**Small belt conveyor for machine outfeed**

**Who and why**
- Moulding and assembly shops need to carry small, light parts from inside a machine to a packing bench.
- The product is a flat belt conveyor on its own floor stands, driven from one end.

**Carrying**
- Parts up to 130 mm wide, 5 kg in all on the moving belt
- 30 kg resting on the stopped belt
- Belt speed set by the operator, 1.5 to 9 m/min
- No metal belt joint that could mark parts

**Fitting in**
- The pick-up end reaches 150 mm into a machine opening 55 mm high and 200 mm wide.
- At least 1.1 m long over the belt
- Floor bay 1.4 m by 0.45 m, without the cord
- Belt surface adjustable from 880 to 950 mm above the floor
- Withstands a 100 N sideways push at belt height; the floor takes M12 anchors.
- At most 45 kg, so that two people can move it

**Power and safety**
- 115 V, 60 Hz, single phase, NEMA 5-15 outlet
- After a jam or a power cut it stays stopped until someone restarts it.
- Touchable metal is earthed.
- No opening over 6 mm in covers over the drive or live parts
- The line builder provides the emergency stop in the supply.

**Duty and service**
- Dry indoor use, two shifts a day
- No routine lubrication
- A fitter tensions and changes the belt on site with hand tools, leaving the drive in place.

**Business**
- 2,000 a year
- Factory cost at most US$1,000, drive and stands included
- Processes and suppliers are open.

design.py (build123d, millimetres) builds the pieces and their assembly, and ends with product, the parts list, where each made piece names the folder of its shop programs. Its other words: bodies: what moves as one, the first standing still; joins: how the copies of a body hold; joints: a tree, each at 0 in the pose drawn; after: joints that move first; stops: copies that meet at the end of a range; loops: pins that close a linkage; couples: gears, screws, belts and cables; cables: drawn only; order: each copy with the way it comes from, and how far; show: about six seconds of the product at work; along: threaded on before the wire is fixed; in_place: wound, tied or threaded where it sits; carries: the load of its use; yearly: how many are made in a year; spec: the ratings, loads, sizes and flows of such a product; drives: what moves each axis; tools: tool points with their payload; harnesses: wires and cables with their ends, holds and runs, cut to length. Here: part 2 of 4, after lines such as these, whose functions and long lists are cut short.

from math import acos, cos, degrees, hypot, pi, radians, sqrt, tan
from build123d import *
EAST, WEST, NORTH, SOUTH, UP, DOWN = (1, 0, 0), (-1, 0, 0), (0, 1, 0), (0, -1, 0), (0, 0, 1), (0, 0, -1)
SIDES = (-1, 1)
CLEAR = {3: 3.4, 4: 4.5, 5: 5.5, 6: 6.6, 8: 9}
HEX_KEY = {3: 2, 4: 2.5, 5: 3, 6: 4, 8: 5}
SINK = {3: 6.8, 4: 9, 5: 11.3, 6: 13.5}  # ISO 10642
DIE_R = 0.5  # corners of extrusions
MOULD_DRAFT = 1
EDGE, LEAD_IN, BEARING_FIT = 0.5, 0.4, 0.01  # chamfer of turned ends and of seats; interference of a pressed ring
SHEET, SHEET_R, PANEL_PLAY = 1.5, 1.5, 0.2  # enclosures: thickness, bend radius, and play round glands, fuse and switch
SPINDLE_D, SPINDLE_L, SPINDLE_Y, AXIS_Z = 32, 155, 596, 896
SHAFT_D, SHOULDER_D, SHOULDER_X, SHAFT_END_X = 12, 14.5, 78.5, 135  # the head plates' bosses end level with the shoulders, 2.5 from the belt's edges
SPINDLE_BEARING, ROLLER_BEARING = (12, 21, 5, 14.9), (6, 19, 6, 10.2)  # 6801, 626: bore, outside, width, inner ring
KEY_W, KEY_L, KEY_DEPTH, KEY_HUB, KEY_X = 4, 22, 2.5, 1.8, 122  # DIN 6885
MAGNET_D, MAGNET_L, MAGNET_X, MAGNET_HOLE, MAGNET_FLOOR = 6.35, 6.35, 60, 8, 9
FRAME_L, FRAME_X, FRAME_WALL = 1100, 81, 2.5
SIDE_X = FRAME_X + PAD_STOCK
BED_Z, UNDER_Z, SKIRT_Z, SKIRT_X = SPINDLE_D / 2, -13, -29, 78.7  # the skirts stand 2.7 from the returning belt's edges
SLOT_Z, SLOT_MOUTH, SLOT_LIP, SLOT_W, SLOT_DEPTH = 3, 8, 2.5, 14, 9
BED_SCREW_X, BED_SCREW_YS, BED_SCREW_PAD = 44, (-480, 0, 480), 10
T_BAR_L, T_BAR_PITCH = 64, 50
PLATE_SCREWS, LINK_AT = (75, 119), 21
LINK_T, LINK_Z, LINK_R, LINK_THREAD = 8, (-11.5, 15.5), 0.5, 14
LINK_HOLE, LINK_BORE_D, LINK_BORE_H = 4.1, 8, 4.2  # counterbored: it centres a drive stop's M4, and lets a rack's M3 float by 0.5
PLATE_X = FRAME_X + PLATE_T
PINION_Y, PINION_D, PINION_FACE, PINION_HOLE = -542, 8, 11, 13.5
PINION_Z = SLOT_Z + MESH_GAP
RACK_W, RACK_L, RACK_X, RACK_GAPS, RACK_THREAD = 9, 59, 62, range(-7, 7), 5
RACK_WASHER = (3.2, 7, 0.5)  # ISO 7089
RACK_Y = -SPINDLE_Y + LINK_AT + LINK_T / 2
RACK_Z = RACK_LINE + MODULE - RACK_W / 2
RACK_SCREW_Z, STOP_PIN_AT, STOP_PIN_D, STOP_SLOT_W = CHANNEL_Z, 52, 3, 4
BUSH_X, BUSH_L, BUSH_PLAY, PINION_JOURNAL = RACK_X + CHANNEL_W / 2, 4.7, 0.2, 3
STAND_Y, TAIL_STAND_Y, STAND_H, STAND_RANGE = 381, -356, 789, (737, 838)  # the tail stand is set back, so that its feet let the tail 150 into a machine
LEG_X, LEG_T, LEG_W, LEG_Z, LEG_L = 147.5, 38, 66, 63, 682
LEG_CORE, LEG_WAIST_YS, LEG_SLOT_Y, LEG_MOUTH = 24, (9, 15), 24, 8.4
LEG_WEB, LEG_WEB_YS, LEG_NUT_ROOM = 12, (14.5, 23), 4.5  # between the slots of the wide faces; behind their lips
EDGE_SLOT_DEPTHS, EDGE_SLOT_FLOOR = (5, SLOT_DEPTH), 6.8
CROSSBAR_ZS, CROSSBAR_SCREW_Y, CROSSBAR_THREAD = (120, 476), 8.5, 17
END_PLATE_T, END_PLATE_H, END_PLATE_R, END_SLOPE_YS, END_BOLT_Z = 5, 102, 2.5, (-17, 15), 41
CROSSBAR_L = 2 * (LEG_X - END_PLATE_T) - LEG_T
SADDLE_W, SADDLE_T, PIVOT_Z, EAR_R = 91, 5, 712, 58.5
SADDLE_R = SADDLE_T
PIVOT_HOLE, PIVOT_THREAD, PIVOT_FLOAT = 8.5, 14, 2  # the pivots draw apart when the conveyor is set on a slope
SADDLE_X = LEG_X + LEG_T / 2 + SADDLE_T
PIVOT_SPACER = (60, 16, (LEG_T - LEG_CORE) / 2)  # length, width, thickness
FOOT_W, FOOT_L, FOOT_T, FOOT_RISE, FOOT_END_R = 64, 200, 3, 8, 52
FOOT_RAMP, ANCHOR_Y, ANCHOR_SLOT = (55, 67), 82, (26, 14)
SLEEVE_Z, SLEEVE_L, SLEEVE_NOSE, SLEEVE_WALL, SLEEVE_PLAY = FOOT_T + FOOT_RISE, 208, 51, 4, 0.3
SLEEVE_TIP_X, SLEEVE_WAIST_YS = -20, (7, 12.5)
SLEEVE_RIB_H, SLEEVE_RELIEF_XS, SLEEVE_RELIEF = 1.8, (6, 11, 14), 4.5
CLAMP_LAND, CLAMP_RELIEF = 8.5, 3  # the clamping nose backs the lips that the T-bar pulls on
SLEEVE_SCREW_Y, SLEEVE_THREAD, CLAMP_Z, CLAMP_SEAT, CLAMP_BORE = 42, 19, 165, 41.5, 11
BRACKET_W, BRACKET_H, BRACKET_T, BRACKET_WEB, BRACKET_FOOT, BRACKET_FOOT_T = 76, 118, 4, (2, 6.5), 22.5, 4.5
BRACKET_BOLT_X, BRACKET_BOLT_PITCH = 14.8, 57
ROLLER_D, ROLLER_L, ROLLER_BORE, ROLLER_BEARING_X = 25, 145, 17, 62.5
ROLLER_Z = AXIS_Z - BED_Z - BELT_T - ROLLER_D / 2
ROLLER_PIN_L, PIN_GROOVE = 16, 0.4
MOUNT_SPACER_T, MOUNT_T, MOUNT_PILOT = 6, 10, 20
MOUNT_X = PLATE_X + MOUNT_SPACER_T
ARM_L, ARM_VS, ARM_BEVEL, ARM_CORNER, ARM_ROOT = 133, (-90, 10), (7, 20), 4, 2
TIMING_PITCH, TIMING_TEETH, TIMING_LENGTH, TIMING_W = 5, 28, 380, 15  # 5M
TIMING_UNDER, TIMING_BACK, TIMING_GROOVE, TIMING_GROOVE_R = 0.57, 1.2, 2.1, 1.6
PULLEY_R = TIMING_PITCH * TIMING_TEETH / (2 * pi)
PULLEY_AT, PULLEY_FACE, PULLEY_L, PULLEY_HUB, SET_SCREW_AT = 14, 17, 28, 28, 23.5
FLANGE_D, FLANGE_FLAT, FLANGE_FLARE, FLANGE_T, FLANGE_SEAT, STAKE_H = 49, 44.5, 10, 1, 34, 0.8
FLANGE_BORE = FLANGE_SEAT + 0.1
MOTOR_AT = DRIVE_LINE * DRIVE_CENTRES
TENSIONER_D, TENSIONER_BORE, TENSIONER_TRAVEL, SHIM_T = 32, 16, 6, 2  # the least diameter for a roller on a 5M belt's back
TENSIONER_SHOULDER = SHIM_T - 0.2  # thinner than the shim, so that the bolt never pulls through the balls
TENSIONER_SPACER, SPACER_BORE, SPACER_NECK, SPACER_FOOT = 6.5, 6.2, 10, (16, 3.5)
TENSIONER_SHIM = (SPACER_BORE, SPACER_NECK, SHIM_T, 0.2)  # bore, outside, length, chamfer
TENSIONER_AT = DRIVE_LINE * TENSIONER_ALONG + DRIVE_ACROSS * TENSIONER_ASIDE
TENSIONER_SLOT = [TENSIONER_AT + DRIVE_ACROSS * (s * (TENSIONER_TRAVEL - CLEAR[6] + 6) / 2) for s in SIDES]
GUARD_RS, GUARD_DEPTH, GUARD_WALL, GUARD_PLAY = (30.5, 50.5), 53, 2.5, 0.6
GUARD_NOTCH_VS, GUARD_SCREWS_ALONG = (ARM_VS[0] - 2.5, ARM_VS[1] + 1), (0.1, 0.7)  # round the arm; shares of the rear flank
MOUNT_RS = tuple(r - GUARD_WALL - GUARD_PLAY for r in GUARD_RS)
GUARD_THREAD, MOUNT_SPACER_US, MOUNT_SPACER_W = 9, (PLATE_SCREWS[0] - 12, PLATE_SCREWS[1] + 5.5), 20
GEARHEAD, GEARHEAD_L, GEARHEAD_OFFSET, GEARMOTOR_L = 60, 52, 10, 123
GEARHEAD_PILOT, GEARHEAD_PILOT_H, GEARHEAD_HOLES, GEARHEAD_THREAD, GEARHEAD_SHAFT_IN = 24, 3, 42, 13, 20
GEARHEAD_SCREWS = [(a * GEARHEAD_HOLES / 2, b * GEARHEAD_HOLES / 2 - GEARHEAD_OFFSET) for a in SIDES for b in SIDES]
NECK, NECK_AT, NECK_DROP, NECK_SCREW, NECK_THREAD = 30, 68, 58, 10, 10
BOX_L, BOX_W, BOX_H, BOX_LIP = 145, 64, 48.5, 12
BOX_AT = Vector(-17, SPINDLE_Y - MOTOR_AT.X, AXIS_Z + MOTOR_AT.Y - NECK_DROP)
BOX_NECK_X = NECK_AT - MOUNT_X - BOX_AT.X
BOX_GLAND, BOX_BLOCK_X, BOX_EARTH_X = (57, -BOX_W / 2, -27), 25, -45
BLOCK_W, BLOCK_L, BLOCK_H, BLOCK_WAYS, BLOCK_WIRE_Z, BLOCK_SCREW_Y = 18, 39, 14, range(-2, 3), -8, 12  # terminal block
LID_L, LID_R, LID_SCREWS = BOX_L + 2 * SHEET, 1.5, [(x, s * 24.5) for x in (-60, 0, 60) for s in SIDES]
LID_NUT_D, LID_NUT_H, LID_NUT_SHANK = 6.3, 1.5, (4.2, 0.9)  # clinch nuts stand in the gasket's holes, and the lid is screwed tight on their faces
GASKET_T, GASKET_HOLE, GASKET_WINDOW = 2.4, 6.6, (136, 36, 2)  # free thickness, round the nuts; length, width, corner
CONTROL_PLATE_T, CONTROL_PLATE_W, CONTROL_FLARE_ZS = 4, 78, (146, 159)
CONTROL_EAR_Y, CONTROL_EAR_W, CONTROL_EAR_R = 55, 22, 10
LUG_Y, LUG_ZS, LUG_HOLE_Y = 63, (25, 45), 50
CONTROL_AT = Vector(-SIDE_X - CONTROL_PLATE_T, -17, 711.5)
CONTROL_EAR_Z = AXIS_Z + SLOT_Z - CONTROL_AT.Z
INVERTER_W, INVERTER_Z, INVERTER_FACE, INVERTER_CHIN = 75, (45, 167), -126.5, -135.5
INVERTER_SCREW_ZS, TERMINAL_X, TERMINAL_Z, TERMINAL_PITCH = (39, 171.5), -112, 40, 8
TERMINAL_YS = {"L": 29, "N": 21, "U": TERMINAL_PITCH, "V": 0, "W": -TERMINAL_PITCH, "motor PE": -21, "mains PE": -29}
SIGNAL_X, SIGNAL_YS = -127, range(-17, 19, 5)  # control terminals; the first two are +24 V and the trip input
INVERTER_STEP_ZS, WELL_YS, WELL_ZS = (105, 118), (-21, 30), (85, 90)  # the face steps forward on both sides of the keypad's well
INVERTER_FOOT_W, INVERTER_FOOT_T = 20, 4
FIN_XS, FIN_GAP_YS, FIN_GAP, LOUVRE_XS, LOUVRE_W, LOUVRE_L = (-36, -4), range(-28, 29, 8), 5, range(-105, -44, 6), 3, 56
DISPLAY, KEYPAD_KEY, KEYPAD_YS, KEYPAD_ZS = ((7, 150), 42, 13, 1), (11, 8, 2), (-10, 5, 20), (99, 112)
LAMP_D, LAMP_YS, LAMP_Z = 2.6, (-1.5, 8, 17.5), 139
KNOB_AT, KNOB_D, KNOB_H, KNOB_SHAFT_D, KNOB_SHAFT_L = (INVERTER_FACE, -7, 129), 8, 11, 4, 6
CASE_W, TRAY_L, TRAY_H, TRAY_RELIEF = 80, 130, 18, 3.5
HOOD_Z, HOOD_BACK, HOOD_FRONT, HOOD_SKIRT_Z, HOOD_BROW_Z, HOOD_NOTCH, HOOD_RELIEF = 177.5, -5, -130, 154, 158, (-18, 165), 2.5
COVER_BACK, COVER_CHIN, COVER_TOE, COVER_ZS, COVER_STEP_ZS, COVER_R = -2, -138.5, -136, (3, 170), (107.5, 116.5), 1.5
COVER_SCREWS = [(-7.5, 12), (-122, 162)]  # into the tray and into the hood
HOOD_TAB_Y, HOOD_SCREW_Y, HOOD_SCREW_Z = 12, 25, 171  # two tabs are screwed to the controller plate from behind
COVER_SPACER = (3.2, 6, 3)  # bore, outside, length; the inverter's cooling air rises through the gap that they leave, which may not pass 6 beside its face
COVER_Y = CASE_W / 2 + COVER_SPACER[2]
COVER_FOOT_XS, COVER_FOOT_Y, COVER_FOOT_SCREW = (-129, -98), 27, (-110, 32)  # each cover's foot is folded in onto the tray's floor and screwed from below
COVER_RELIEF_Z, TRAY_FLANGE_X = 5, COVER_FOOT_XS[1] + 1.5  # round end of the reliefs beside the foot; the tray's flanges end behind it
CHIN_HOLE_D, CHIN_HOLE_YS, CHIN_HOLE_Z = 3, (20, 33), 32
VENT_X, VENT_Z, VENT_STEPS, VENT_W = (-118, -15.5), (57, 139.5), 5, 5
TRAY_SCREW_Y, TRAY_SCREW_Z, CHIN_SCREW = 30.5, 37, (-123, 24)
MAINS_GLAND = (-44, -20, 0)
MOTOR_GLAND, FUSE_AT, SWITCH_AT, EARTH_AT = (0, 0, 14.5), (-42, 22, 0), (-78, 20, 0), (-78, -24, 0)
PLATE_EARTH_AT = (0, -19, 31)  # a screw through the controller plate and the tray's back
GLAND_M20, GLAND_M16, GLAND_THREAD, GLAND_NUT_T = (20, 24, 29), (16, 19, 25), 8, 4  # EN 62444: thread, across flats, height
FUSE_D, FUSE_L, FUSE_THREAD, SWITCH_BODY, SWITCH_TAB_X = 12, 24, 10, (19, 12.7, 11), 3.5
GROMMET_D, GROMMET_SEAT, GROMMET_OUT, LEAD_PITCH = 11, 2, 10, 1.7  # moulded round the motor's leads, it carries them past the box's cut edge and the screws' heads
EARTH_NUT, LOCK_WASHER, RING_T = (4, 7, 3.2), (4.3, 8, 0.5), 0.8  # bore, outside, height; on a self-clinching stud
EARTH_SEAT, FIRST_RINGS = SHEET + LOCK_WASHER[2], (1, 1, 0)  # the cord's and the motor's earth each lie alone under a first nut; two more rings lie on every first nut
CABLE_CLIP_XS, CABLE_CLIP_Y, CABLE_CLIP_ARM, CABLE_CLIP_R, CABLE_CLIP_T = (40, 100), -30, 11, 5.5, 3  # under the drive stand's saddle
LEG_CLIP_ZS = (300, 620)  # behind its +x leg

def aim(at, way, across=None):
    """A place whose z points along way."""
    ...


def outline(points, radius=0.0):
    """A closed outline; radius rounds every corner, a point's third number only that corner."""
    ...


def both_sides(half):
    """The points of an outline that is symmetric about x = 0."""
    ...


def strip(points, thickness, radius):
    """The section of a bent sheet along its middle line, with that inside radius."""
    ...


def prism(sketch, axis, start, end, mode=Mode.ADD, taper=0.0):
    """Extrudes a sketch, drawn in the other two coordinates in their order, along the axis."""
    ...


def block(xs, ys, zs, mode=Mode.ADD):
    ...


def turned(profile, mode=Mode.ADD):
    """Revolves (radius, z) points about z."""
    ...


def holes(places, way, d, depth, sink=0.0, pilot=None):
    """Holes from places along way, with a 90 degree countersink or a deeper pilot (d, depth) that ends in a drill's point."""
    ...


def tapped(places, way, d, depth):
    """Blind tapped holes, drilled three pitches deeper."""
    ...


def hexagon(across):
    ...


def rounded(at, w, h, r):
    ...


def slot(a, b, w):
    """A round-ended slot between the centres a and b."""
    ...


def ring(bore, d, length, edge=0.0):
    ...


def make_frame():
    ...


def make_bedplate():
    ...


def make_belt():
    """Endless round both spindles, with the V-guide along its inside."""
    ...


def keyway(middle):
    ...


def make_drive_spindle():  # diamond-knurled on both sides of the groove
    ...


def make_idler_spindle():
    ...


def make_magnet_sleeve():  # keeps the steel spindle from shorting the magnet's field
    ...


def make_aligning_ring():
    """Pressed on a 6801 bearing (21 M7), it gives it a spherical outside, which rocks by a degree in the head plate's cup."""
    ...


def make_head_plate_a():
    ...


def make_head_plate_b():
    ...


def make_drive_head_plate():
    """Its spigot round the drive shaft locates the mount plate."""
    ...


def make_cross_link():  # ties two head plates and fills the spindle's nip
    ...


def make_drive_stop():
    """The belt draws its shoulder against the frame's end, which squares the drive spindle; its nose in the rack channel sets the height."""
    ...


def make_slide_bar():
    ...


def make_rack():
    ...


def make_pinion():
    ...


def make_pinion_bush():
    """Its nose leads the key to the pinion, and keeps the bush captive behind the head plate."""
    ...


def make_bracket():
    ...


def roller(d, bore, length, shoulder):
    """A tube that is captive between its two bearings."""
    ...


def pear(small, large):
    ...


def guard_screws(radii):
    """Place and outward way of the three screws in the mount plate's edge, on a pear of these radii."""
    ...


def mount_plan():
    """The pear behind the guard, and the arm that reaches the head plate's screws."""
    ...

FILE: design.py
def make_mount_plate():
    """On the drive spindle's axis; z = 0 is the gearmotor's seat, +z toward the guard."""
    with BuildPart() as piece:
        extrude(mount_plan(), MOUNT_T)
        holes([(0, 0, 0)], UP, MOUNT_PILOT, MOUNT_T)
        holes([MOTOR_AT], UP, GEARHEAD_PILOT, MOUNT_T)
        holes([(u, SLOT_Z, 0) for u in PLATE_SCREWS], UP, CLEAR[6], MOUNT_T)
        holes([MOTOR_AT + Vector(*p, MOUNT_T) for p in GEARHEAD_SCREWS], DOWN, CLEAR[6], MOUNT_T, SINK[6])
        prism(slot(*TENSIONER_SLOT, CLEAR[6]), "Z", 0, MOUNT_T, Mode.SUBTRACT)
        for at, out in guard_screws(MOUNT_RS):
            tapped([at + out], -out, 4, GUARD_THREAD + 1)
    return piece.part


def make_mount_spacer():
    with BuildPart() as piece:
        block(MOUNT_SPACER_US, (-MOUNT_SPACER_W / 2, MOUNT_SPACER_W / 2), (0, MOUNT_SPACER_T))
        holes([(u, SLOT_Z, 0) for u in PLATE_SCREWS], UP, CLEAR[6], MOUNT_SPACER_T)
    return piece.part


def guard_room():
    """The guard's inside, and the notch through which the mount plate's arm leaves it."""
    low, top = GUARD_NOTCH_VS
    with BuildPart() as room:
        prism(pear(*(r - GUARD_WALL for r in GUARD_RS)), "Z", 0, GUARD_DEPTH - GUARD_WALL, taper=MOULD_DRAFT)
        fillet(room.edges().group_by(Axis.Z)[-1], 0.8)
        prism(outline([(0, top), (ARM_L, top), (ARM_L, low), (MOTOR_AT.X, low)]), "Z", 0, MOUNT_T, taper=3 * MOULD_DRAFT)
    return room.part


def guard_shell():
    """Its skirt closes over the mount plate's edge; the walls lean by their draft"""
    with BuildPart() as piece:
        prism(pear(*GUARD_RS), "Z", 0, GUARD_DEPTH, taper=MOULD_DRAFT)
        fillet(piece.edges().group_by(Axis.Z)[-1], 1.5)
        add(guard_room(), mode=Mode.SUBTRACT)
    return piece.part


def make_guard():
    with BuildPart() as piece:
        add(guard_shell())
        for at, out in guard_screws(GUARD_RS):
            holes([at], -out, CLEAR[4], 2 * GUARD_WALL)
    return piece.part


def pulley_section():
    outside = PULLEY_R - TIMING_UNDER
    with BuildSketch() as sketch:
        Circle(outside)
        with PolarLocations(outside - TIMING_GROOVE + TIMING_GROOVE_R, TIMING_TEETH):
            Circle(TIMING_GROOVE_R, mode=Mode.SUBTRACT)
        fillet(sketch.vertices(), 0.4)
    return sketch.sketch


def pulley_blank():
    """A 5M pulley before its flanges are staked on; bore 12 H7 with a DIN 6885 keyway."""
    seat, hub, top = FLANGE_SEAT / 2, PULLEY_HUB / 2, PULLEY_FACE + 2 * FLANGE_T + STAKE_H
    with BuildPart() as piece:
        turned([(0, -STAKE_H), (seat, -STAKE_H), (seat, top), (hub, top), (hub, PULLEY_L - EDGE), (hub - EDGE, PULLEY_L), (0, PULLEY_L)])
        prism(pulley_section(), "Z", FLANGE_T, FLANGE_T + PULLEY_FACE)
        for z, way in ((-STAKE_H, UP), (PULLEY_L, DOWN)):
            holes([(0, 0, z)], way, SHAFT_D, PULLEY_FACE, SHAFT_D + 2 * EDGE)
        block((0, SHAFT_D / 2 + KEY_HUB), (-KEY_W / 2, KEY_W / 2), (-STAKE_H, PULLEY_L), Mode.SUBTRACT)
        holes([(hub, 0, SET_SCREW_AT)], WEST, 5, hub)
    return piece.part


def make_timing_pulley():
    """A ring punch sinks a notch beside each seat and spreads its edge over the flange."""
    seat = FLANGE_SEAT / 2
    bead = [(seat, 0), (seat + 0.5, 0), (seat + 0.5, 0.3), (seat, STAKE_H)]
    notch = [(seat - 0.3, STAKE_H), (seat - 0.8, STAKE_H - 0.6), (seat - 1.3, STAKE_H)]
    with BuildPart() as piece:
        add(pulley_blank())
        for s, face in zip(SIDES, (0, PULLEY_FACE + 2 * FLANGE_T)):
            turned([(r, face + s * z) for r, z in bead])
            turned([(r, face + s * z) for r, z in notch], Mode.SUBTRACT)
    return piece.part


def flange_line(inner, outer):
    """The middle of the flange's sheet between two diameters; its rim flares away from the belt."""
    return [(inner / 2, FLANGE_T / 2), (FLANGE_FLAT / 2, FLANGE_T / 2), (outer / 2, FLANGE_T / 2 + (outer - FLANGE_FLAT) / 2 * tan(radians(FLANGE_FLARE)))]


def make_pulley_flange():
    with BuildPart() as piece:
        revolve(Plane.XZ * strip(flange_line(FLANGE_BORE, FLANGE_D), FLANGE_T, FLANGE_T), Axis.Z)
    return piece.part


def timing_path(off):
    """The timing belt's line, off outside its cords: round both pulleys and back under the tensioner."""
    wheels = [(Vector(), PULLEY_R + off), (MOTOR_AT, PULLEY_R + off), (TENSIONER_AT, off - TIMING_BACK - TENSIONER_D / 2)]
    pairs = list(zip(wheels, wheels[1:] + wheels[:1]))
    normals = [(b - a).normalized().rotate(Axis.Z, -degrees(acos((ra - rb) / (b - a).length))) for (a, ra), (b, rb) in pairs]
    with BuildLine(mode=Mode.PRIVATE) as line:
        for ((a, ra), (b, rb)), n, following in zip(pairs, normals, normals[1:] + normals[:1]):
            span = Line(a + n * ra, b + n * rb)
            TangentArc(span @ 1, b + following * rb, tangent=span % 1)
    return line.wire()


def make_timing_belt():
    cords, count = timing_path(0), TIMING_LENGTH // TIMING_PITCH
    back, inside = Face(timing_path(TIMING_BACK)), Face(timing_path(-TIMING_UNDER))
    with BuildPart() as piece:
        with BuildSketch():
            add(back)
            add(inside, mode=Mode.SUBTRACT)
            with Locations([cords @ (k / count) + (cords % (k / count)).rotate(Axis.Z, 90) * 1.1 for k in range(count)]):
                Circle(TIMING_GROOVE_R - 0.15)
        extrude(amount=TIMING_W)
    return piece.part


def make_tensioner_roller():
    return roller(TENSIONER_D, TENSIONER_BORE, PULLEY_FACE, TENSIONER_SHOULDER / 2)


def make_tensioner_shim():  # carries the bolt's pull from one inner ring to the other
    return ring(*TENSIONER_SHIM)


def spacer_profile():
    """From the neck, which bears on the inner ring only, to the foot that grips the mount plate."""
    neck, foot, height = SPACER_NECK / 2, SPACER_FOOT[0] / 2, SPACER_FOOT[1]
    return [(neck - 0.2, TENSIONER_SPACER), (neck, TENSIONER_SPACER - 0.2), (neck, height), (foot - EDGE, height), (foot, height - EDGE)]


def make_tensioner_spacer():
    with BuildPart() as piece:
        turned([(SPACER_BORE / 2, TENSIONER_SPACER), *spacer_profile(), (SPACER_FOOT[0] / 2, 0), (SPACER_BORE / 2, 0)])
    return piece.part


def make_gearmotor():
    """On the output shaft's axis; z = 0 is the gearhead's face."""
    with BuildPart() as piece:
        with Locations((0, -GEARHEAD_OFFSET, -GEARMOTOR_L)):
            Cylinder(GEARHEAD / 2 - 0.2, GEARMOTOR_L - GEARHEAD_L, align=(Align.CENTER, Align.CENTER, Align.MIN))
        fillet(piece.edges().sort_by(Axis.Z)[0], 2)
        prism(rounded((0, -GEARHEAD_OFFSET), GEARHEAD, GEARHEAD, 3), "Z", -GEARHEAD_L, 0)
        Cylinder((GEARHEAD_PILOT - 0.1) / 2, 2 * GEARHEAD_PILOT_H)
        block((-NECK / 2, NECK / 2), (-NECK_DROP, -GEARHEAD / 2), (-NECK_AT - NECK / 2, -NECK_AT + NECK / 2))
        holes([(0, 0, GEARHEAD_PILOT_H)], DOWN, SHAFT_D + 0.05, GEARHEAD_PILOT_H + GEARHEAD_SHAFT_IN)
        holes([(*p, 0) for p in GEARHEAD_SCREWS], DOWN, 6, GEARHEAD_THREAD)
        holes([(s * NECK_SCREW, -NECK_DROP, -NECK_AT) for s in SIDES], NORTH, 4, NECK_THREAD)
        holes([(0, -NECK_DROP, -NECK_AT)], NORTH, GROMMET_D, GROMMET_SEAT)
    return piece.part


def make_gearmotor_shaft():
    r, end = (SHAFT_D - 0.01) / 2, SHAFT_END_X - MOUNT_X
    with BuildPart() as piece:
        turned([(0, -GEARHEAD_SHAFT_IN), (r, -GEARHEAD_SHAFT_IN), (r, end - EDGE), (r - EDGE, end), (0, end)])
        keyway(KEY_X - MOUNT_X)
    return piece.part


def make_key():
    with BuildPart() as piece:
        prism(slot((0, -(KEY_L - KEY_W) / 2), (0, (KEY_L - KEY_W) / 2), KEY_W), "X", 0, KEY_W)
    return piece.part


def make_junction_box():
    y, low = (BOX_W - SHEET) / 2, SHEET / 2 - BOX_H
    with BuildPart() as piece:
        prism(strip(both_sides([(BOX_W / 2 - BOX_LIP, low), (y, low), (y, -SHEET / 2)]), SHEET, SHEET_R), "X", -BOX_L / 2, BOX_L / 2)
        holes([(BOX_NECK_X, 0, 0)], DOWN, GROMMET_D + 1, SHEET)
        holes([(BOX_NECK_X, s * NECK_SCREW, 0) for s in SIDES], DOWN, CLEAR[4], SHEET)
        holes([(BOX_BLOCK_X, s * BLOCK_SCREW_Y, 0) for s in SIDES], DOWN, 3, SHEET)
        holes([(BOX_EARTH_X, 0, 0)], DOWN, 4, SHEET)
        holes([(*p, -BOX_H) for p in LID_SCREWS], UP, LID_NUT_SHANK[0], SHEET)
        holes([BOX_GLAND], NORTH, GLAND_M16[0] + PANEL_PLAY, SHEET)
    return piece.part


def make_junction_end():
    with BuildPart() as piece:
        prism(rounded((0, 0), BOX_W, BOX_H, SHEET + SHEET_R), "Z", 0, SHEET)
    return piece.part


def make_junction_lid():
    """z = 0 carries the gasket."""
    with BuildPart() as piece:
        prism(rounded((0, 0), LID_L, BOX_W, LID_R), "Z", -SHEET, 0)
        holes([(*p, 0) for p in LID_SCREWS], DOWN, CLEAR[3], SHEET)
    return piece.part


def make_lid_gasket():  # self-adhesive closed-cell foam
    with BuildPart() as piece:
        prism(rounded((0, 0), LID_L, BOX_W, LID_R), "Z", 0, GASKET_T)
        prism(rounded((0, 0), *GASKET_WINDOW), "Z", 0, GASKET_T, Mode.SUBTRACT)
        holes([(*p, 0) for p in LID_SCREWS], UP, GASKET_HOLE, GASKET_T)
    return piece.part


def make_terminal_block():
    x, ways = BLOCK_W / 2, [k * TERMINAL_PITCH for k in BLOCK_WAYS]
    with BuildPart() as piece:
        block((-x, x), (-BLOCK_L / 2, BLOCK_L / 2), (0, -BLOCK_H))
        holes([(0, s * BLOCK_SCREW_Y, 0) for s in SIDES], DOWN, CLEAR[3], BLOCK_H)
        for s in SIDES:
            holes([(s * x, y, BLOCK_WIRE_Z) for y in ways], (-s, 0, 0), 3.2, 2)
            holes([(s * (x - 3.5), y, -BLOCK_H) for y in ways], UP, 4.5, 3)
    return piece.part


# Controller

def make_controller_plate():
    (inner, outer), waist, top = [CONTROL_EAR_Y + s * CONTROL_EAR_W / 2 for s in SIDES], CONTROL_PLATE_W / 2, CONTROL_EAR_Z + CONTROL_EAR_R - 1
    half = [(LUG_Y, LUG_ZS[0], 2), (LUG_Y, LUG_ZS[1], 4), (waist, LUG_ZS[1], 2), (waist, CONTROL_FLARE_ZS[0], 2), (outer, CONTROL_FLARE_ZS[1], 4),
            (outer, top, CONTROL_EAR_R), (inner, top, CONTROL_EAR_R), (inner, HOOD_Z, 2)]
    with BuildPart() as piece:
        prism(outline(both_sides(half)), "X", 0, CONTROL_PLATE_T)
        holes([(0, s * y, z) for s in SIDES for y, z in ((CONTROL_EAR_Y, CONTROL_EAR_Z), (LUG_HOLE_Y, sum(LUG_ZS) / 2))], EAST, CLEAR[6], CONTROL_PLATE_T)
        holes([(0, 0, z) for z in INVERTER_SCREW_ZS] + [(0, s * TRAY_SCREW_Y, TRAY_SCREW_Z) for s in SIDES] + [PLATE_EARTH_AT], EAST, 4, CONTROL_PLATE_T)
        holes([(CONTROL_PLATE_T, s * HOOD_SCREW_Y, HOOD_SCREW_Z) for s in SIDES], WEST, CLEAR[3], CONTROL_PLATE_T, SINK[3])
    return piece.part


def make_inverter():
    (low, top), half, face, chin = INVERTER_Z, INVERTER_W / 2, INVERTER_FACE, INVERTER_CHIN
    with BuildPart() as piece:
        prism(outline([(0, low), (0, top), (face, top), (face, INVERTER_STEP_ZS[1]), (chin, INVERTER_STEP_ZS[0]), (chin, low)]), "Y", -half, half)
        prism(outline([(face, top), (face, WELL_ZS[1]), (chin, WELL_ZS[0]), (chin, top)]), "Y", *WELL_YS, Mode.SUBTRACT)
        prism(rounded(*DISPLAY), "X", face, face + 0.8, Mode.SUBTRACT)
        with Locations([aim((face, y, LAMP_Z), WEST) for y in LAMP_YS]):
            Cylinder(LAMP_D / 2, 2)
        for key in [(y, z) for y in KEYPAD_YS for z in KEYPAD_ZS]:
            prism(rounded(key, *KEYPAD_KEY), "X", face, face - 0.5)
        holes([KNOB_AT], EAST, KNOB_SHAFT_D + 0.05, KNOB_SHAFT_L)
        block((0, -INVERTER_FOOT_T), (-INVERTER_FOOT_W / 2, INVERTER_FOOT_W / 2), (INVERTER_SCREW_ZS[0] - 6, INVERTER_SCREW_ZS[1] + 4))
        holes([(0, 0, z) for z in INVERTER_SCREW_ZS], WEST, CLEAR[4], INVERTER_FOOT_T)
        for y in FIN_GAP_YS:
            block(FIN_XS, (y - FIN_GAP / 2, y + FIN_GAP / 2), (low, top), Mode.SUBTRACT)
        for x in LOUVRE_XS:
            block((x - LOUVRE_W / 2, x + LOUVRE_W / 2), (-LOUVRE_L / 2, LOUVRE_L / 2), (top - LOUVRE_W, top), Mode.SUBTRACT)
        block((TERMINAL_X - 7, TERMINAL_X + 7), (-34, 34), (TERMINAL_Z, low))  # power terminals
        holes([(TERMINAL_X, y, TERMINAL_Z) for y in TERMINAL_YS.values()], UP, 3.5, 3)
        block((SIGNAL_X - 4, SIGNAL_X + 4), (SIGNAL_YS[0] - 3, SIGNAL_YS[-1] + 3), (TERMINAL_Z, low))
        holes([(SIGNAL_X, y, TERMINAL_Z) for y in SIGNAL_YS], UP, 2.5, 3)
    return piece.part


def make_speed_knob():
    r, shaft = KNOB_D / 2, KNOB_SHAFT_D / 2
    with BuildPart() as piece:
        turned([(0, -KNOB_SHAFT_L), (shaft, -KNOB_SHAFT_L), (shaft, 0.5), (r, 0.5), (r - 0.5, KNOB_H, 0.8), (0, KNOB_H)])
        block((0, r), (-0.4, 0.4), (KNOB_H - 0.6, KNOB_H), Mode.SUBTRACT)
    return piece.part


def vents():
    """The ends of the nine diagonal slots."""
    def spot(i, j):
        return VENT_X[0] + (VENT_X[1] - VENT_X[0]) * i / VENT_STEPS, VENT_Z[0] + (VENT_Z[1] - VENT_Z[0]) * j / VENT_STEPS
    steps = [(max(k - VENT_STEPS, 0), min(k, VENT_STEPS)) for k in range(1, 2 * VENT_STEPS)]
    return [(spot(i, j), spot(j, i)) for i, j in steps]


def make_side_cover():
    """The cover toward the tail; z = 0 is its inner face, y is up."""
    (low, top), foot = COVER_ZS, 1.5 * SHEET
    reliefs = [x + s * SHEET / 2 for s, x in zip(SIDES, COVER_FOOT_XS)]
    front = [(HOOD_FRONT, top), (HOOD_FRONT, COVER_STEP_ZS[1]), (COVER_CHIN, COVER_STEP_ZS[0]), (COVER_CHIN, INVERTER_Z[0]), (COVER_TOE, low)]
    with BuildPart() as piece:
        with BuildSketch():
            add(outline([(COVER_BACK, low), (COVER_BACK, top), *front], COVER_R))
            add([slot(a, b, VENT_W) for a, b in vents()], mode=Mode.SUBTRACT)
            with Locations(COVER_SCREWS):
                Circle(CLEAR[3] / 2, mode=Mode.SUBTRACT)
            add([slot((x, 0), (x, COVER_RELIEF_Z), SHEET) for x in reliefs], mode=Mode.SUBTRACT)
        extrude(amount=SHEET)
        block(COVER_FOOT_XS, (0, COVER_RELIEF_Z), (0, SHEET), Mode.SUBTRACT)
        prism(strip([(COVER_RELIEF_Z, SHEET / 2), (foot, SHEET / 2), (foot, COVER_FOOT_Y - COVER_Y)], SHEET, SHEET_R), "X", *COVER_FOOT_XS)
        holes([(COVER_FOOT_SCREW[0], SHEET, COVER_FOOT_SCREW[1] - COVER_Y)], NORTH, 3, SHEET)
    return piece.part


def make_far_side_cover():
    with BuildPart() as piece:
        add(make_side_cover())
        mirror(about=Plane.XY, mode=Mode.REPLACE)
    return piece.part


def make_hood():
    y, z, front = (CASE_W - SHEET) / 2, HOOD_Z - SHEET / 2, HOOD_FRONT + SHEET / 2
    flat = CASE_W / 2 - SHEET - SHEET_R
    with BuildPart() as piece:
        prism(strip(both_sides([(y, HOOD_SKIRT_Z), (y, z)]), SHEET, SHEET_R), "X", HOOD_BACK, HOOD_FRONT + SHEET + HOOD_RELIEF)
        prism(strip([(front / 2, z), (front, z), (front, HOOD_BROW_Z)], SHEET, SHEET_R), "Y", -flat, flat)
        block((front - SHEET, front + SHEET), (-flat, HOOD_NOTCH[0]), (HOOD_BROW_Z, HOOD_NOTCH[1]), Mode.SUBTRACT)
        for s in SIDES:
            prism(strip([(front / 2, z), (-SHEET / 2, z), (-SHEET / 2, INVERTER_Z[1] + 0.5)], SHEET, SHEET_R), "Y", s * HOOD_TAB_Y, s * flat)
        holes([(0, s * HOOD_SCREW_Y, HOOD_SCREW_Z) for s in SIDES], WEST, 3, SHEET)
        holes([(COVER_SCREWS[1][0], -CASE_W / 2, COVER_SCREWS[1][1])], NORTH, 3, CASE_W)
    return piece.part


def make_conduit_tray():
    y, z, flat = (CASE_W - SHEET) / 2, SHEET / 2, CASE_W / 2 - SHEET - SHEET_R
    with BuildPart() as piece:
        prism(strip(both_sides([(y, TRAY_H), (y, z)]), SHEET, SHEET_R), "X", -TRAY_RELIEF, TRAY_FLANGE_X)
        prism(strip([(-TRAY_L, z), (-z, z), (-z, INVERTER_Z[0] - 1)], SHEET, SHEET_R), "Y", -flat, flat)
        block((0, -SHEET), (-INVERTER_FOOT_W / 2 - 1, INVERTER_FOOT_W / 2 + 1), (INVERTER_SCREW_ZS[0] - 7, INVERTER_Z[0]), Mode.SUBTRACT)
        holes([(0, s * TRAY_SCREW_Y, TRAY_SCREW_Z) for s in SIDES] + [PLATE_EARTH_AT], WEST, CLEAR[4], SHEET)
        holes([MOTOR_GLAND], WEST, GLAND_M16[0] + PANEL_PLAY, SHEET)
        holes([(COVER_SCREWS[0][0], -CASE_W / 2, COVER_SCREWS[0][1])], NORTH, 3, CASE_W)
        holes([(CHIN_SCREW[0], s * CHIN_SCREW[1], 0) for s in SIDES], UP, 3, SHEET)
        holes([(COVER_FOOT_SCREW[0], s * COVER_FOOT_SCREW[1], 0) for s in SIDES], UP, CLEAR[3], SHEET)
        for at, d in ((MAINS_GLAND, GLAND_M20[0] + PANEL_PLAY), (FUSE_AT, FUSE_D + PANEL_PLAY), (EARTH_AT, 4)):
            holes([at], UP, d, SHEET)
        with Locations(SWITCH_AT):
            Box(SWITCH_BODY[0] + PANEL_PLAY, SWITCH_BODY[1] + PANEL_PLAY, 3 * SHEET, mode=Mode.SUBTRACT)
    return piece.part


def make_terminal_cover():
    corner, top = (-TRAY_L - 3, -SHEET / 2), (INVERTER_CHIN - 1.2, INVERTER_Z[0] + 3)
    with BuildPart() as piece:
        prism(strip([(CHIN_SCREW[0] + 6, -SHEET / 2), corner, top], SHEET, SHEET_R), "Y", -CASE_W / 2, CASE_W / 2)
        holes([(CHIN_SCREW[0], s * CHIN_SCREW[1], 0) for s in SIDES], DOWN, CLEAR[3], SHEET)
        holes([(-TRAY_L, y, CHIN_HOLE_Z) for y in CHIN_HOLE_YS], (corner[1] - top[1], 0, top[0] - corner[0]), CHIN_HOLE_D, 10)
    return piece.part


# Stands

def leg_section():
    """Legs and crossbars: two T-slots in each wide face, one in each edge, and a solid waist."""
    x, y, mouth, room = LEG_T / 2, LEG_W / 2, LEG_MOUTH / 2, SLOT_W / 2
    lip, web, near, far = x - SLOT_LIP, LEG_WEB / 2, LEG_SLOT_Y - room, LEG_SLOT_Y + room
    nut = lip - LEG_NUT_ROOM
    face_slot = [(x, LEG_SLOT_Y - mouth), (lip, LEG_SLOT_Y - mouth), (lip, near), (nut, near), (nut - near + LEG_WEB_YS[0], LEG_WEB_YS[0]), (web, LEG_WEB_YS[0]),
                 (web, LEG_WEB_YS[1]), (nut - DIE_R, far), (lip, far), (lip, LEG_SLOT_Y + mouth), (x, LEG_SLOT_Y + mouth)]
    edge_slot = [(mouth, y), (mouth, y - SLOT_LIP), (room, y - SLOT_LIP), (room, y - EDGE_SLOT_DEPTHS[0]), (EDGE_SLOT_FLOOR / 2, y - EDGE_SLOT_DEPTHS[1])]
    quarter = [(LEG_CORE / 2, LEG_WAIST_YS[0]), (x, LEG_WAIST_YS[1]), *face_slot, (x, y, 1.5), *edge_slot]
    return both_sides([(p[0], -p[1], *p[2:]) for p in reversed(quarter)] + quarter)


def make_leg():
    with BuildPart() as piece:
        prism(outline(leg_section(), DIE_R), "Z", 0, LEG_L)
        tapped([(LEG_CORE / 2, 0, PIVOT_Z - LEG_Z)], WEST, 8, PIVOT_THREAD)
    return piece.part


def make_crossbar():
    with BuildPart() as piece:
        prism(outline(leg_section(), DIE_R), "Z", -CROSSBAR_L / 2, CROSSBAR_L / 2)
        for s in SIDES:
            tapped([(0, t * CROSSBAR_SCREW_Y, s * CROSSBAR_L / 2) for t in SIDES], (0, 0, -s), 6, CROSSBAR_THREAD)
    return piece.part


def make_end_plate():
    """z = 0 lies on the crossbar's end, +z toward the leg; y is up."""
    half = [(LEG_W / 2, -LEG_T / 2), (LEG_W / 2, END_PLATE_H / 2), (END_SLOPE_YS[1], END_PLATE_H / 2), (END_SLOPE_YS[0], LEG_T / 2)]
    with BuildPart() as piece:
        prism(outline(half + [(-x, -y) for x, y in half], END_PLATE_R), "Z", 0, END_PLATE_T)
        holes([(s * LEG_SLOT_Y, s * END_BOLT_Z, 0) for s in SIDES], UP, LEG_MOUTH, END_PLATE_T)
        holes([(s * CROSSBAR_SCREW_Y, 0, END_PLATE_T) for s in SIDES], DOWN, CLEAR[6], END_PLATE_T, SINK[6])
    return piece.part

def make_saddle():
    """On the pivots' axis."""
    x, top = SADDLE_X - SADDLE_T / 2, STAND_H - PIVOT_Z
    with BuildSketch() as ear:
        Circle(EAR_R)
        Rectangle(2 * EAR_R, 2 * top, align=(Align.CENTER, Align.MIN))
    with BuildPart() as piece:
        prism(strip(both_sides([(x, -EAR_R - 1), (x, top - SADDLE_T / 2)]), SADDLE_T, SADDLE_R), "Y", -SADDLE_W / 2, SADDLE_W / 2)
        prism(ear.sketch, "X", -SADDLE_X - 1, SADDLE_X + 1, Mode.INTERSECT)
        prism(slot((-PIVOT_FLOAT, 0), (PIVOT_FLOAT, 0), PIVOT_HOLE), "X", -SADDLE_X, SADDLE_X, Mode.SUBTRACT)
        holes([(s * (SIDE_X - BRACKET_BOLT_X), t * BRACKET_BOLT_PITCH / 2, top) for s in SIDES for t in SIDES], DOWN, CLEAR[6], SADDLE_T)
        holes([(x + CABLE_CLIP_ARM, CABLE_CLIP_Y, top) for x in CABLE_CLIP_XS], DOWN, 4, SADDLE_T)
    return piece.part


def make_pivot_spacer():
    """Keyed in the leg's waist; the saddle's ear grips it over its whole length."""
    with BuildPart() as piece:
        Box(*PIVOT_SPACER, align=(Align.CENTER, Align.CENTER, Align.MIN))
        holes([(0, 0, 0)], UP, PIVOT_HOLE, PIVOT_SPACER[2])
    return piece.part


def sleeve_section():
    """A C round the leg's outer (+x) face; a rib in each nose enters the slot in the leg's edge, and the +y nose clamps."""
    inner, end = LEG_T / 2 + SLEEVE_PLAY, LEG_W / 2 + SLEEVE_PLAY
    outer, waist, rib, (a, b, c) = inner + SLEEVE_WALL, LEG_CORE / 2 + 2 * SLEEVE_PLAY, LEG_MOUTH / 2 - SLEEVE_PLAY, SLEEVE_RELIEF_XS
    outside = [(waist + SLEEVE_WALL, SLEEVE_WAIST_YS[0], 2), (outer, SLEEVE_WAIST_YS[1], 2), (outer, end + 2.5, 2), (0, SLEEVE_NOSE + 0.5, 3), (SLEEVE_TIP_X, end + SLEEVE_WALL, 1), (SLEEVE_TIP_X, end)]
    inside = [(inner, end), (inner, LEG_WAIST_YS[1] - SLEEVE_PLAY), (waist, LEG_WAIST_YS[0])]
    tip = [(-rib, end - 1), (1.4 - rib, end - SLEEVE_RIB_H)]
    guide = both_sides([(-c, end), (-b, end + SLEEVE_RELIEF, 2), (-a, end + SLEEVE_RELIEF, 2), (-rib, end + 1.5), *tip])
    clamp = both_sides([(-c, end), (-b, end + CLAMP_RELIEF, 2), (-CLAMP_LAND, end), (-rib, end), *tip])
    return outside + clamp + inside + [(p[0], -p[1], *p[2:]) for p in reversed(outside + guide + inside)]


def make_foot_sleeve_right():
    clamps = [(0, SLEEVE_NOSE + 1, CLAMP_Z + s * T_BAR_PITCH / 2) for s in SIDES]
    with BuildPart() as piece:
        prism(outline(sleeve_section(), DIE_R), "Z", 0, SLEEVE_L)
        tapped([(0, s * SLEEVE_SCREW_Y, 0) for s in SIDES], UP, 6, SLEEVE_THREAD)
        holes(clamps, SOUTH, CLAMP_BORE, SLEEVE_NOSE + 1 - CLAMP_SEAT)
        holes(clamps, SOUTH, CLEAR[6], 25)
    return piece.part


def make_foot_sleeve_left():
    with BuildPart() as piece:
        add(make_foot_sleeve_right())
        mirror(about=Plane.YZ, mode=Mode.REPLACE)
    return piece.part


def make_foot_plate():
    low = FOOT_T / 2
    with BuildPart() as piece:
        prism(strip(both_sides([(FOOT_L / 2 + 1, low), (FOOT_RAMP[1], low), (FOOT_RAMP[0], low + FOOT_RISE)]), FOOT_T, FOOT_T), "X", -FOOT_W / 2, FOOT_W / 2)
        prism(slot((0, FOOT_END_R - FOOT_L / 2), (0, FOOT_L / 2 - FOOT_END_R), 2 * FOOT_END_R), "Z", -1, SLEEVE_Z + 1, Mode.INTERSECT)
        with BuildSketch(), Locations([(0, s * ANCHOR_Y) for s in SIDES]):
            SlotOverall(*ANCHOR_SLOT)  # for M12 floor anchors
        extrude(amount=FOOT_T, mode=Mode.SUBTRACT)
        holes([(0, s * SLEEVE_SCREW_Y, FOOT_RISE) for s in SIDES], UP, CLEAR[6], FOOT_T)
    return piece.part


# Standard parts

def screw(d, length, head, key, depth):
    """A shank below z = 0 under a head of (radius, z) points, with a hexagon socket or, without a key, a cross recess."""
    top = head[-1][1]
    with BuildPart() as piece:
        turned([(0, -length), (0.4 * d, -length), (d / 2, 0.1 * d - length), *head, (0, top)])
        if key:
            prism(hexagon(key), "Z", top, top - depth, Mode.SUBTRACT)
        else:
            with Locations((0, 0, top)), PolarLocations(0, 2, angular_range=180):
                Box(0.9 * d, 0.2 * d, 2 * depth, mode=Mode.SUBTRACT)
    return piece.part


def cap_screw(d, length):  # ISO 4762
    return screw(d, length, [(d / 2, 0), (0.75 * d + 0.5, 0), (0.75 * d + 0.5, d, 0.5)], max(d - 1, 2.5), 0.55 * d)


def low_head_screw(length):  # DIN 7984 M6
    return screw(6, length, [(3, 0), (5, 0), (5, 4, 0.5)], 4, 3)


def countersunk_screw(d, length):  # ISO 10642
    return screw(d, length, [(d / 2, -0.62 * d), (1.12 * d, 0)], HEX_KEY[d], 0.4 * d)


def button_screw(d, length):  # ISO 7380-1
    return screw(d, length, [(d / 2, 0), (0.875 * d, 0), (0.875 * d, 0.08 * d), (0.72 * d, 0.4 * d, 0.5 * d), (0.4 * d, 0.55 * d)], HEX_KEY[d], 0.35 * d)


def flange_screw(length):  # ISO 7380-2 M8
    return screw(8, length, [(4, 0), (8.7, 0), (8.7, 1.5, 0.6), (6.8, 1.5), (5.4, 3.7, 4), (3.2, 4.4)], 5, 3)


def pan_screw(d, length):  # ISO 7045
    r = {3: 2.8, 4: 4}[d]
    return screw(d, length, [(d / 2, 0), (r, 0), (r, 0.78 * d, 0.4 * d)], 0, 0.45 * d)


def set_screw(d, length):  # ISO 4026, and ISO 4029 without its cup
    return screw(d, length, [(d / 2, 0)], d / 2, d / 2)


def make_roller_pin():  # ISO 8745: the burrs of three grooves along half its length bite into the clip
    with BuildPart() as piece:
        add(ring(0, ROLLER_BEARING[0], ROLLER_PIN_L, 0.6))
        with PolarLocations(ROLLER_BEARING[0] / 2, 3):
            Box(PIN_GROOVE, PIN_GROOVE, ROLLER_PIN_L, rotation=(0, 0, 45), mode=Mode.SUBTRACT)
    return piece.part


def make_tensioner_nut():  # ISO 7040 M6
    with BuildPart() as piece:
        add(hex_nut(6, 10, 5.2))
        turned([(3, 0), (4.7, 0), (4.7, 7, 0.7), (3, 7)])
    return piece.part


def hex_nut(d, across, height):
    with BuildPart() as piece:
        prism(hexagon(across), "Z", 0, height)
        holes([(0, 0, 0)], UP, d, height)
    return piece.part


def make_lid_nut():  # self-clinching M3, its shank below z = 0
    (shank, depth), r = LID_NUT_SHANK, LID_NUT_D / 2
    with BuildPart() as piece:
        turned([(0, -depth), (shank / 2, -depth), (shank / 2, 0), (r, 0), (r, LID_NUT_H), (0, LID_NUT_H)])
        holes([(0, 0, -depth)], UP, 3, depth + LID_NUT_H)
    return piece.part


def square_nut(d, across, height):  # DIN 557, DIN 562
    with BuildPart() as piece:
        block((-across / 2, across / 2), (-across / 2, across / 2), (0, height))
        holes([(0, 0, 0)], UP, d, height)
    return piece.part


def gland(d, across, height, bore):
    """A cable gland closed on its cable, its thread below z = 0."""
    with BuildPart() as piece:
        turned([(0, -GLAND_THREAD), (d / 2, -GLAND_THREAD), (d / 2, 7), (across / 2 - 0.2, 7), (across / 2 - 0.2, height, 4), (0, height)])
        prism(hexagon(across), "Z", 0, 3.5)
        prism(hexagon(across), "Z", 7, height - 6)
        holes([(0, 0, -GLAND_THREAD)], UP, bore, height + GLAND_THREAD)
    return piece.part


def make_rocker_switch():
    with BuildPart() as piece:
        Box(*SWITCH_BODY, align=(Align.CENTER, Align.CENTER, Align.MAX))
        block((-10.5, 10.5), (-7.5, 7.5), (0, 2))
        prism(outline([(-8.3, 2), (8.3, 2), (8.3, 5), (-8.3, 3)]), "Y", -5, 5)
        with Locations([(s * SWITCH_TAB_X, 0, -SWITCH_BODY[2]) for s in SIDES]):
            Box(0.8, 4.8, 6.1, align=(Align.CENTER, Align.CENTER, Align.MAX))
    return piece.part


def make_fuse_holder():
    with BuildPart() as piece:
        turned([(0, -FUSE_L), (4.5, -FUSE_L), (4.5, -FUSE_THREAD), (FUSE_D / 2, -FUSE_THREAD), (FUSE_D / 2, 0), (7.5, 0), (7.5, 2.5), (5.5, 2.5), (5.5, 8, 1), (0, 8)])
        block((-4, 4), (-0.6, 0.6), (6.5, 8), Mode.SUBTRACT)
    return piece.part


def cable_clip(bore):
    """A P-clip round a cable along y; its tab lies under z = CABLE_CLIP_R."""
    with BuildPart() as piece:
        Cylinder(CABLE_CLIP_R, 10, rotation=(90, 0, 0))
        block((0, CABLE_CLIP_ARM + 7), (-5, 5), (CABLE_CLIP_R - CABLE_CLIP_T, CABLE_CLIP_R))
        holes([(0, -5, 0)], NORTH, bore, 10)
        holes([(CABLE_CLIP_ARM, 0, 0)], UP, CLEAR[4], CABLE_CLIP_R)
    return piece.part


def make_mains_plug():  # NEMA 5-15P
    with BuildPart() as piece:
        turned([(0, 0), (4.5, 0), (6, 16), (0, 16)])
        prism(rounded((0, 0), 26, 22, 6), "Z", 16, 40)
        for s in SIDES:
            block((s * 5.6, s * 7.1), (-7.9, -1.5), (40, 56.5))
        with Locations((0, 7.2, 50)):
            Cylinder(2.4, 21)
    return piece.part


# Places
AXES = Pos(0, 0, AXIS_Z)
STANDS = [Pos(0, y, 0) for y in (STAND_Y, TAIL_STAND_Y)]  # drive stand, tail stand
HALVES = [stand * Rot(0, 0, turn) for stand in STANDS for turn in (180, 0)]  # each stand's -x and +x side, x outward
FEET = [stand * Pos(s * LEG_X, 0, 0) for stand in STANDS for s in SIDES]
END_PLATES = [stand * Rot(0, 0, turn) * aim((CROSSBAR_L / 2, 0, z), EAST, NORTH) for stand in STANDS for z in CROSSBAR_ZS for turn in (180, 0)]
CLIPS = [half * aim((SIDE_X + BRACKET_WEB[0], 0, ROLLER_Z), WEST, SOUTH) for half in HALVES]
CORNERS = [(s, end) for end in SIDES for s in SIDES]  # tail -x, tail +x, drive -x, drive +x
HEAD_PLATES = [aim((s * FRAME_X, end * SPINDLE_Y, AXIS_Z), (s, 0, 0), (0, s, 0)) for s, end in CORNERS]
SPINDLE_BEARINGS = [aim((s * SHOULDER_X, end * SPINDLE_Y, AXIS_Z), (s, 0, 0)) for s, end in CORNERS]
LINKS = [AXES * Rot(0, 0, turn) * Pos(0, LINK_AT - SPINDLE_Y, 0) for turn in (0, 180)]  # y toward the frame
LINK_SEATS = [link * aim((s * RACK_X, LINK_BORE_H - LINK_T / 2, RACK_SCREW_Z), SOUTH) for link in LINKS for s in SIDES]
MAGNET = aim((-MAGNET_X, MAGNET_FLOOR - SPINDLE_Y, AXIS_Z), NORTH)
MOUNT = aim((-MOUNT_X, SPINDLE_Y, AXIS_Z), WEST, SOUTH)
MOTOR, TENSIONER = MOUNT * Pos(MOTOR_AT), MOUNT * Pos(TENSIONER_AT)
MOUNT_SEATS = [MOUNT * Pos(u, SLOT_Z, MOUNT_T) for u in PLATE_SCREWS]
PULLEYS = [shaft * Pos(0, 0, PULLEY_AT) for shaft in (MOUNT, MOTOR)]
ROLLER_BEARINGS = [half * aim((ROLLER_BEARING_X, 0, ROLLER_Z), EAST) for half in HALVES] + [TENSIONER * Pos(0, 0, MOUNT_T + TENSIONER_SPACER + k * (ROLLER_BEARING[2] + SHIM_T)) for k in (0, 1)]
BRACKET_BOLTS = [half * Pos(SIDE_X - BRACKET_BOLT_X, s * BRACKET_BOLT_PITCH / 2, STAND_H) for half in HALVES for s in SIDES]
BOX, CONTROL = Pos(BOX_AT), Pos(CONTROL_AT)
COVER_POSTS = [CONTROL * aim((x, s * CASE_W / 2, z), (0, s, 0)) for s in SIDES for x, z in COVER_SCREWS]
GLANDS = [CONTROL * aim(MOTOR_GLAND, EAST, NORTH), BOX * aim(BOX_GLAND, SOUTH, EAST)]
EARTHS = [CONTROL * Pos(EARTH_AT), BOX * aim((BOX_EARTH_X, 0, 0), DOWN), CONTROL * aim(PLATE_EARTH_AT, WEST)]
EARTH_WASHERS = [stud * Pos(0, 0, z) for stud, n in zip(EARTHS, FIRST_RINGS) for z in (SHEET, EARTH_SEAT + EARTH_NUT[2] + (n + 2) * RING_T)]
EARTH_NUTS = [washer * Pos(0, 0, LOCK_WASHER[2] + n * RING_T) for washer, n in zip(EARTH_WASHERS, [n for first in FIRST_RINGS for n in (first, 0)])]
TRAY_SEATS = [CONTROL * aim((-SHEET, s * TRAY_SCREW_Y, TRAY_SCREW_Z), WEST) for s in SIDES]
COVER_SEATS = [post * Pos(0, 0, COVER_SPACER[2] + SHEET) for post in COVER_POSTS]
COVER_FOOT_SEATS = [CONTROL * aim((COVER_FOOT_SCREW[0], s * COVER_FOOT_SCREW[1], 0), DOWN) for s in SIDES]
LID = BOX * Pos(0, 0, -BOX_H - LID_NUT_H)
LID_SEATS = [LID * aim((*p, -SHEET), DOWN) for p in LID_SCREWS] + [CONTROL * aim((CHIN_SCREW[0], s * CHIN_SCREW[1], -SHEET), DOWN) for s in SIDES]
CABLE_CLIPS = [Pos(x, STAND_Y + CABLE_CLIP_Y, STAND_H - SADDLE_T - CABLE_CLIP_R) for x in CABLE_CLIP_XS]
CABLE_CLIPS += [aim((LEG_X + CABLE_CLIP_ARM, STAND_Y + LEG_W / 2 + CABLE_CLIP_R, z), SOUTH, WEST) for z in LEG_CLIP_ZS]


def at_each(piece, places):
    return [place * piece for place in places]


if __name__ == "__main__":
    assembly = Compound(children=[
        AXES * make_frame(),  # Frame-1
        AXES * Pos(0, 0, BED_Z) * make_bedplate(),  # Bedplate-1
        *at_each(countersunk_screw(4, 8), [AXES * Pos(s * BED_SCREW_X, y, BED_Z) for s in SIDES for y in BED_SCREW_YS]),  # Bedplate screw
        AXES * make_belt(),  # Belt-1
        *at_each(make_head_plate_a(), [HEAD_PLATES[0], HEAD_PLATES[3]]),  # Head plate A
        HEAD_PLATES[1] * make_head_plate_b(),  # Head plate B-1
        HEAD_PLATES[2] * make_drive_head_plate(),  # Drive head plate-1
        *at_each(make_slide_bar(), [AXES * aim((s * (FRAME_X - SLOT_LIP), end * SPINDLE_Y, SLOT_Z), (s, 0, 0), (0, -end, 0)) for s, end in CORNERS]),  # Slide bar
        *at_each(countersunk_screw(6, 12), [AXES * aim((s * PLATE_X, end * (SPINDLE_Y - y), SLOT_Z), (s, 0, 0)) for s, end in CORNERS if (s, end) != (-1, 1) for y in PLATE_SCREWS]),  # Head plate screw
        *at_each(make_cross_link(), LINKS),  # Cross link
        *at_each(make_drive_stop(), [LINKS[1] * aim((s * RACK_X, LINK_T / 2, RACK_SCREW_Z), NORTH) for s in SIDES]),  # Drive stop
        *at_each(cap_screw(4, 10), LINK_SEATS[2:]),  # Drive stop screw
        *at_each(countersunk_screw(5, 16), [AXES * aim((s * PLATE_X, end * (SPINDLE_Y - LINK_AT), SLOT_Z), (s, 0, 0)) for s, end in CORNERS]),  # Link screw
        AXES * aim((0, -SPINDLE_Y, 0), WEST, SOUTH) * make_idler_spindle(),  # Idler spindle-1
        MAGNET * make_magnet_sleeve(),  # Magnet sleeve-1
        MAGNET * ring(0, MAGNET_D, MAGNET_L, 0.2),  # Magnet-1
        AXES * aim((0, SPINDLE_Y, 0), WEST, SOUTH) * make_drive_spindle(),  # Drive spindle-1
        *at_each(ring(SPINDLE_BEARING[0], SPINDLE_BEARING[3], SPINDLE_BEARING[2]), SPINDLE_BEARINGS),  # Spindle bearing inner
        *at_each(ring(SPINDLE_BEARING[3] + 0.1, SPINDLE_BEARING[1], SPINDLE_BEARING[2], 0.3), SPINDLE_BEARINGS),  # Spindle bearing outer
        *at_each(make_aligning_ring(), SPINDLE_BEARINGS),  # Aligning ring
        *at_each(make_rack(), [AXES * Pos(s * RACK_X, RACK_Y, RACK_Z) for s in SIDES]),  # Rack
        *at_each(ring(*RACK_WASHER), LINK_SEATS[:2]),  # Rack washer
        *at_each(cap_screw(3, 8), [seat * Pos(0, 0, RACK_WASHER[2]) for seat in LINK_SEATS[:2]]),  # Rack screw
        *at_each(ring(1.8, STOP_PIN_D + 0.04, 10, 0.3), [AXES * Pos(s * RACK_X, RACK_Y + STOP_PIN_AT, UNDER_Z + 0.3) for s in SIDES]),  # Stop pin
        AXES * aim((0, PINION_Y, PINION_Z), EAST, DOWN) * make_pinion(),  # Pinion-1
        *at_each(make_pinion_bush(), [AXES * aim((s * BUSH_X, PINION_Y, PINION_Z), (s, 0, 0)) for s in SIDES]),  # Pinion bush

        *at_each(make_bracket(), [half * Pos(SIDE_X, 0, STAND_H) for half in HALVES]),  # Bracket
